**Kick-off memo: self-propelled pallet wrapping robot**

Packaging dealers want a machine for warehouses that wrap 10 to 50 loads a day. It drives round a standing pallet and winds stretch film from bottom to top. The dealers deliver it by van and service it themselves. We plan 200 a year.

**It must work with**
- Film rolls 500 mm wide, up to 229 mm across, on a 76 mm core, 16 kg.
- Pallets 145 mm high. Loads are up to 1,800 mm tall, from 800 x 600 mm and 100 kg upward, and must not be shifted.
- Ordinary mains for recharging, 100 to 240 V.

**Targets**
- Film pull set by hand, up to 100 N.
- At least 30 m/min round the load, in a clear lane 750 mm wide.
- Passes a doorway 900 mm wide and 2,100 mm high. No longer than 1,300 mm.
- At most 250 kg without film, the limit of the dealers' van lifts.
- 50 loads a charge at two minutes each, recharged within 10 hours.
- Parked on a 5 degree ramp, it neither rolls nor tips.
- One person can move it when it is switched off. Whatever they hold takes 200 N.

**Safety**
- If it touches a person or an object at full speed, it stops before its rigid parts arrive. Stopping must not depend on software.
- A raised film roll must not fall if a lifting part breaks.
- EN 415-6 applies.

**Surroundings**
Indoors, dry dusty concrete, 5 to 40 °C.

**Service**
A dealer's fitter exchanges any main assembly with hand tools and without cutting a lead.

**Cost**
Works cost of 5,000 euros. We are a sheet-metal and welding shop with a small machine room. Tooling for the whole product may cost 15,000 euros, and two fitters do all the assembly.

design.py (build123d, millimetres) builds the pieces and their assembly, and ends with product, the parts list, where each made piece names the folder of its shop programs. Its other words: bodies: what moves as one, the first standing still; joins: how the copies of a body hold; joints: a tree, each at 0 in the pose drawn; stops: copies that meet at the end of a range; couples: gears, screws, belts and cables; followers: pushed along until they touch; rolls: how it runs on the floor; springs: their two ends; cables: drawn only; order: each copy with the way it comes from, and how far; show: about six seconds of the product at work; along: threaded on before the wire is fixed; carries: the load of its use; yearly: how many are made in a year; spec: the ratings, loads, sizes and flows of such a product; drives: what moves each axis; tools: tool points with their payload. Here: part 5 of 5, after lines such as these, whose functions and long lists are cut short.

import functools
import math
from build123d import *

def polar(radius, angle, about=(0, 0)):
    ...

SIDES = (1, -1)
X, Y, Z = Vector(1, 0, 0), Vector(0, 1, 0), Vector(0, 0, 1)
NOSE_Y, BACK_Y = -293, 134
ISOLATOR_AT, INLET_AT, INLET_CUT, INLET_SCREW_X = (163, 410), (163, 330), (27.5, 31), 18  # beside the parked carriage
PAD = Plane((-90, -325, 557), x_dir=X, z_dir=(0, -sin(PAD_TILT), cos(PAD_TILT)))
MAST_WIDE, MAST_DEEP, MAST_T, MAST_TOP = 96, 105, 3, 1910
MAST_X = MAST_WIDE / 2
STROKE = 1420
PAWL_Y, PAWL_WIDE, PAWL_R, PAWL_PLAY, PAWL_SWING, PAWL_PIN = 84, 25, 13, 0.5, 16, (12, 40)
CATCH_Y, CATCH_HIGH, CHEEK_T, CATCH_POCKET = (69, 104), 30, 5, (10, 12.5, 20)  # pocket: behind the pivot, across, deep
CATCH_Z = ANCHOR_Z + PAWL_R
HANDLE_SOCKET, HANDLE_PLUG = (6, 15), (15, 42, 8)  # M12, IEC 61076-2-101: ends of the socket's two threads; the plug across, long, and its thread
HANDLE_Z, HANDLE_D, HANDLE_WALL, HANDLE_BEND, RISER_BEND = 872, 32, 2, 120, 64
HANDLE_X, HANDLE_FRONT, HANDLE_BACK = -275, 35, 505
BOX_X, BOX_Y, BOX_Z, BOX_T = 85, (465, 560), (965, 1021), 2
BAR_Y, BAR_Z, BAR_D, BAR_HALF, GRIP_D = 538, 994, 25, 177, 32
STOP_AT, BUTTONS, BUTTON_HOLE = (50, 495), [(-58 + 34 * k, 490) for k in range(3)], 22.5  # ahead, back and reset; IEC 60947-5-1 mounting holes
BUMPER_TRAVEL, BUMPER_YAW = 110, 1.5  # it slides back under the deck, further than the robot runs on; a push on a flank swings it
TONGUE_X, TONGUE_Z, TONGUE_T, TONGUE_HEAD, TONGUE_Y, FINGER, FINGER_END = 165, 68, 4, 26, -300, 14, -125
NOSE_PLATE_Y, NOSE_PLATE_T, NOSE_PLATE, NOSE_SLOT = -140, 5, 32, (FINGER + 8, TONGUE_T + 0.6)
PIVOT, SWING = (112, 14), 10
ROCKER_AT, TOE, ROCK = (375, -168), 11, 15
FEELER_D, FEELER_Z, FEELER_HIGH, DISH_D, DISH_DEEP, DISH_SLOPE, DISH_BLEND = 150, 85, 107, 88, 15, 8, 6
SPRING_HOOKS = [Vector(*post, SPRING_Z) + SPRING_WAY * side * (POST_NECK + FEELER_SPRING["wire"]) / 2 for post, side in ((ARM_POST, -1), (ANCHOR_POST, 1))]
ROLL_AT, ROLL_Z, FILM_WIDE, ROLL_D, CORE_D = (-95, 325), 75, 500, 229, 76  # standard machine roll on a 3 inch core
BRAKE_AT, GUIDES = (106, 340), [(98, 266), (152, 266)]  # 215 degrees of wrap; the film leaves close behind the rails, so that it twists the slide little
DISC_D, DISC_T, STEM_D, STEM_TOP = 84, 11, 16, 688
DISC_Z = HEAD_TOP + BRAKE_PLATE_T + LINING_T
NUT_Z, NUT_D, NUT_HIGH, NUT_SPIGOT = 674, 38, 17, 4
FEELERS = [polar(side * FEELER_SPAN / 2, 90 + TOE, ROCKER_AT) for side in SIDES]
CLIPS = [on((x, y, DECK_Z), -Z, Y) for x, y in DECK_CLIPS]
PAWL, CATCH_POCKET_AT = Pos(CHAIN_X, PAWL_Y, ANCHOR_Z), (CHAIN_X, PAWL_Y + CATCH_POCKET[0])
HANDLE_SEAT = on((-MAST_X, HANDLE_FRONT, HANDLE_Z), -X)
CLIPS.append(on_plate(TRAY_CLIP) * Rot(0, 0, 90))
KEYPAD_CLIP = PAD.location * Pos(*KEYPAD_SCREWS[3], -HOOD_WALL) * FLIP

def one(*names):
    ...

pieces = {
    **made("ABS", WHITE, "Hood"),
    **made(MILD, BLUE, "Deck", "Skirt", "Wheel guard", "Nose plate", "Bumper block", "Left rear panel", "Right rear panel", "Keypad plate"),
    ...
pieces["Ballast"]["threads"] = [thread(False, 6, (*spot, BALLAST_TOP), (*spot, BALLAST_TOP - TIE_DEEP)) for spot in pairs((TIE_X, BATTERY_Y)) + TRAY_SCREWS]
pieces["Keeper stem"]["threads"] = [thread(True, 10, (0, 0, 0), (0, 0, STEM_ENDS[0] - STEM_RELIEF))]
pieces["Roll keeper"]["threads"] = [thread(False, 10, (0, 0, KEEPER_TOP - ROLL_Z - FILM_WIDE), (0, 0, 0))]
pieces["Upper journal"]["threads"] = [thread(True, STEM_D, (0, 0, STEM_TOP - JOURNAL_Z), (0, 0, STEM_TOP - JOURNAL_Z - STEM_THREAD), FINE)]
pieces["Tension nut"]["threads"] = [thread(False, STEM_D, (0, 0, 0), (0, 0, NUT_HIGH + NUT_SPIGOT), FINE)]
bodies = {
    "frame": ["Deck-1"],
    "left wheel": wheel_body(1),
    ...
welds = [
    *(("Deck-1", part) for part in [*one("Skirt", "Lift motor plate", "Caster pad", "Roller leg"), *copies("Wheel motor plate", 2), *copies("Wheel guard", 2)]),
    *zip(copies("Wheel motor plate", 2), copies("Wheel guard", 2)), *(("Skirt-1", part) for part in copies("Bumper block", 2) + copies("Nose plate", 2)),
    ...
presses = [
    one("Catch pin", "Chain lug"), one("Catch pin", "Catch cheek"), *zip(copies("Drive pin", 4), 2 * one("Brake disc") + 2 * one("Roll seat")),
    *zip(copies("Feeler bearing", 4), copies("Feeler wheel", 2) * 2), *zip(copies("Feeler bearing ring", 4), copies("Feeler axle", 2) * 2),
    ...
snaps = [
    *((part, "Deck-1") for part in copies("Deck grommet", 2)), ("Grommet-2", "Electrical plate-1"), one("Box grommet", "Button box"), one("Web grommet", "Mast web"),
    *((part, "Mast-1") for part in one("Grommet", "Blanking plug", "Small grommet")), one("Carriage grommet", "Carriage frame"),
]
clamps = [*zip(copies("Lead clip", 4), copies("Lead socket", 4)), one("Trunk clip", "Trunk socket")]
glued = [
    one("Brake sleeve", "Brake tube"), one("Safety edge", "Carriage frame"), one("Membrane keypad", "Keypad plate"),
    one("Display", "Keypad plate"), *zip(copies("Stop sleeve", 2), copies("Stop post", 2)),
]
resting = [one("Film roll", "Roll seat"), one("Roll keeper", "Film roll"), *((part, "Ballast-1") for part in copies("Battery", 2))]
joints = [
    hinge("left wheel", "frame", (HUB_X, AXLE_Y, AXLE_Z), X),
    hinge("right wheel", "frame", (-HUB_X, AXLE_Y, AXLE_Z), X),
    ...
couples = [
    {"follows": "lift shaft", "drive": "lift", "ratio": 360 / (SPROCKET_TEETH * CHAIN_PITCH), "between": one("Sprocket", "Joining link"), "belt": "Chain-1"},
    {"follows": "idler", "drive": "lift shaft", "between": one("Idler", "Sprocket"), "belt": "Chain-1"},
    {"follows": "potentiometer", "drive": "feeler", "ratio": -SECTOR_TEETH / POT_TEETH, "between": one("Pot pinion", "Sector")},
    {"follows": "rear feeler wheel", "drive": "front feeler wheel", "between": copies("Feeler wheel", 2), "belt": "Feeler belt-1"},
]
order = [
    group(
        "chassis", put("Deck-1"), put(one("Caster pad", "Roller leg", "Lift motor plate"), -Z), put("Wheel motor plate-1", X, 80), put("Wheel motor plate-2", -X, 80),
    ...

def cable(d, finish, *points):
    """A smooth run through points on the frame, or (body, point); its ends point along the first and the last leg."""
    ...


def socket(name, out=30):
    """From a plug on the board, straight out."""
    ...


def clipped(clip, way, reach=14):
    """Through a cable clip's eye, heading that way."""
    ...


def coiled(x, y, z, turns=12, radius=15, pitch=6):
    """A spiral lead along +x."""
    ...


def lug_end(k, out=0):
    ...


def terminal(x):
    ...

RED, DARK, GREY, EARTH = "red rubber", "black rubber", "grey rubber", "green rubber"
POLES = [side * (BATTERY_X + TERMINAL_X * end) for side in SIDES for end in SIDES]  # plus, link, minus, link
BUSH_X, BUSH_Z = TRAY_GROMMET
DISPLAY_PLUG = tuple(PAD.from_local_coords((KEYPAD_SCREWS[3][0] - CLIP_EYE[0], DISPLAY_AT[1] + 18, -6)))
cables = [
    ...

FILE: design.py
    # From the handle's plug to the buttons
    cable(
        6, GREY, *(tuple((HANDLE_SEAT * Pos(0, 0, HANDLE_SOCKET[1] + HANDLE_PLUG[1] - HANDLE_PLUG[2] + out)).position) for out in (0, 20)),
        (HANDLE_X + HANDLE_BEND, HANDLE_FRONT, HANDLE_Z),
        *((*polar(HANDLE_BEND, angle, (HANDLE_X + HANDLE_BEND, y)), HANDLE_Z) for y, angles in ((HANDLE_FRONT + HANDLE_BEND, (240, 210, 180)), (HANDLE_BACK - HANDLE_BEND, (180, 150, 120, 90))) for angle in angles),
        (-RISER_BEND, HANDLE_BACK, HANDLE_Z), (-19, HANDLE_BACK, HANDLE_Z + 19), (0, HANDLE_BACK, HANDLE_Z + RISER_BEND), (0, HANDLE_BACK, BOX_Z[0] - 6), (0, HANDLE_BACK, BOX_Z[0] + 6), (16, HANDLE_BACK + 4, 989), (STOP_AT[0] - 9, STOP_AT[1] + 4, 992),
    ),
    cable(
        4, GREY, *socket("keypad", 18), (-143, -112, 490), (-140, -117, 505), (-130, -134, 518), *clipped(CLIPS[2], X), (-66, -134, 524), (-72, -108, 530), (-120, -96, 528),
        *coiled(-146, -72, 545), (-64, -106, 570), (-64, -120, 582), *clipped(KEYPAD_CLIP, -PAD.y_dir, 7), DISPLAY_PLUG,
    ),
    cable(7, DARK, (INLET_AT[0], BACK_Y - 22, INLET_AT[1]), (INLET_AT[0], 60, 326), (140, -40, 300), (80, -84, 292), (46, -116, 284), (24, -120, 282)),
    cable(3, EARTH, (INLET_AT[0] - 6, BACK_Y - 22, INLET_AT[1]), (150, 92, 326), (126, 100, 304), lug_end(0, 20), lug_end(0)),
    cable(3, EARTH, lug_end(0), lug_end(0, 20), (126, 96, 272), (172, -30, 272), (184, -112, 246), lug_end(1, 18), lug_end(1)),
    cable(3, EARTH, lug_end(1), lug_end(1, 18), (190, -124, 212), (194, -104, 193), lug_end(2, 13), lug_end(2)),
    cable(6, RED, (24, -125, 325), (42, -122, 335), (52, -128, 364), (63, -133, 380)),
    cable(
        6, DARK, (24, -110, 308), (46, -98, 322), (62, -82, 385), (120, -102, 446), (BUSH_X + 3, -140, BUSH_Z + 5), (BUSH_X + 3, -162, BUSH_Z + 5), (124, -206, 454),
        (60, -234, 454), (-84, -232, 443), terminal(POLES[2]),
    ),
    cable(4, GREY, *socket("charger"), (-160, -95, 440), (-165, -112, 350), (-144, -118, 335)),
]

product = {
    "name": "Self-propelled pallet wrapping robot",
    "yearly": 200,
    "pieces": pieces,
    "bodies": bodies,
    "joins": [
        [*pair, how] for how, listed in (("weld", welds), ("press", presses), ("snap", snaps), ("clamp", clamps), ("glue", glued), ("rests", resting)) for pair in listed
    ],
    "joints": joints,
    "couples": couples,
    "stops": [
        {"joint": "lift", "at": 0, "between": ["Shoe-4", "Buffer-1"]},
        {"joint": "lift", "at": STROKE, "between": ["Shoe-2", "Buffer-2"]},
        {"joint": "feeler", "at": SWING, "between": ["Feeler arm-1", "Stop sleeve-1"]},
        {"joint": "feeler", "at": -SWING, "between": ["Feeler arm-1", "Stop sleeve-2"]},
        *({"joint": "rocker", "at": side * ROCK, "between": one("Rocker", "Rocker stop")} for side in SIDES),
        *({"joint": "bumper.slide", "at": end, "between": one("Band pad", "Shoulder screw")} for end in (0, BUMPER_TRAVEL)),
        *({"joint": "catch", "at": end, "between": one("Catch pawl", "Catch block")} for end in (0, PAWL_SWING)),
    ],
    "followers": [
        {"joint": "left plunger", "between": ["Switch plunger-1", "Inner band-1"], "toward": -1},
        {"joint": "right plunger", "between": ["Switch plunger-2", "Inner band-1"], "toward": -1},
        {"joint": "top lever", "between": ["Switch lever-1", "Striker-1"], "toward": -1},
        {"joint": "low lever", "between": ["Switch lever-2", "Striker-2"], "toward": -1},
    ],
    "springs": [
        *(
            {"copy": f"Bumper spring-{k}", "from": ["bumper", [side * TONGUE_X, TONGUE_Y, TONGUE_Z]], "to": ["frame", [side * TONGUE_X, NOSE_PLATE_Y, TONGUE_Z]]}
            for k, side in enumerate(SIDES, 1)
        ),
        {"copy": "Catch spring-1", "from": ["catch", [*CATCH_POCKET_AT, CATCH_Z]], "to": ["lift", [*CATCH_POCKET_AT, CATCH_Z + CATCH_POCKET[2]]]},
        {"copy": "Brake spring-1", "from": ["brake roller", [*BRAKE_AT, DISC_Z + DISC_T]], "to": ["tension nut", [*BRAKE_AT, NUT_Z]]},
        {"copy": "Feeler spring-1", "from": ["feeler", list(SPRING_HOOKS[0])], "to": ["frame", list(SPRING_HOOKS[1])]},
    ],
    "rolls": {"along": [0, -1, 0], "wheels": [["left wheel", "Tyre-1"], ["right wheel", "Tyre-2"], ["caster wheel", "Caster wheel-1"]]},
    # Wheels: 0.41 N m at 3000 rpm through 58 at 70%, 32.5 m/min at most, reached at 0.3 m/s2. Their brakes hold 46 N m each, so the tyres' grip of 0.5
    # sets the stop: 71 mm with the carriage up. With 4 to open a switch and 22 for 40 ms of delay, that is 97 of the bumper's 110.
    # Lift: 0.32 N m through 116 at 65% on a 61 mm sprocket, 4.9 m/min. Going down with the roll used up and the film brake full on, the chain
    # still carries 105 N at a shoe friction of 0.2, and would let the catch in only at 0.32; encoder and shunt stop a lift that stalls.
    "drives": [
        {"joint": "left wheel", "by": ["Wheel motor-1", "Wheel motor shaft-1"], "rated": 16.6, "peak": 27, "speed": 310, "brake": True},
        {"joint": "right wheel", "by": ["Wheel motor-2", "Wheel motor shaft-2"], "rated": 16.6, "peak": 27, "speed": 310, "brake": True},
        {"joint": "lift", "by": one("Lift motor", "Lift motor shaft"), "rated": 750, "peak": 1200, "speed": 82, "brake": True},
    ],
    "tools": [{"on": "Roll seat-1", "at": [*ROLL_AT, ROLL_Z + FILM_WIDE / 2], "payload_kg": 16}],
    "cables": cables,
    "order": order,
    "show": [
        {"move": {"roll": 500, "feeler": -SWING, "rocker": 6, "front feeler wheel": 380, "film roll": -250, "brake roller": -900, "entry roller": 1800, "exit roller": 1800, "lift": 300}, "seconds": 2},
        {"move": {"roll": 1500, "feeler": 5, "rocker": -6, "front feeler wheel": 1140, "film roll": -750, "brake roller": -2700, "entry roller": 5400, "exit roller": 5400, "lift": 1100}, "seconds": 4},
    ],
    "carries": [{"on": ["Roll seat-1"], "newtons": 160}],
    # With the carriage at the top and the roll used up, the outer wheel carries 300 N under 100 N of side pull and needs a grip of 0.27; with the film
    # brake full on, 220 N and 0.41. In a safety stop both wheels stay down. With a full roll and 100 N of drag the caster keeps 290 N while the robot
    # gathers speed, and 30 to 40 N at rated torque. The three tip rollers take what goes beyond, and with them it stands on a slope of 12 degrees.
    "spec": {
        "size": [762, 1143, 1956], "grams": 195000, "volts": 24, "watts": 380,
        "work": [{"drive": "lift", "by": "motor", "out": "lift", "travel": STROKE, "newtons": 100, "rated": 750}],
        "loads": [
            {"on": "Guide tube-2", "newtons": 100, "way": [1, 0, 0], "at": [*GUIDES[1], ROLL_Z + FILM_WIDE / 2]},  # film pull
            *({"on": "Mast-1", "newtons": 100, "way": list(way), "at": [MAST_X, MAST_DEEP, ROLL_Z + FILM_WIDE / 2 + STROKE]} for way in (X, Y)),  # the same, with the carriage up
            {"on": "Handlebar-1", "newtons": 200, "way": [1, 0, 0], "at": [0, BAR_Y, BAR_Z]},  # steering by hand
            {"on": "Feeler wheel-2", "newtons": 60, "way": [-1, 0, 0], "at": [*FEELERS[1], FEELER_Z + FEELER_HIGH / 2]},  # the pallet
        ],
    },
}
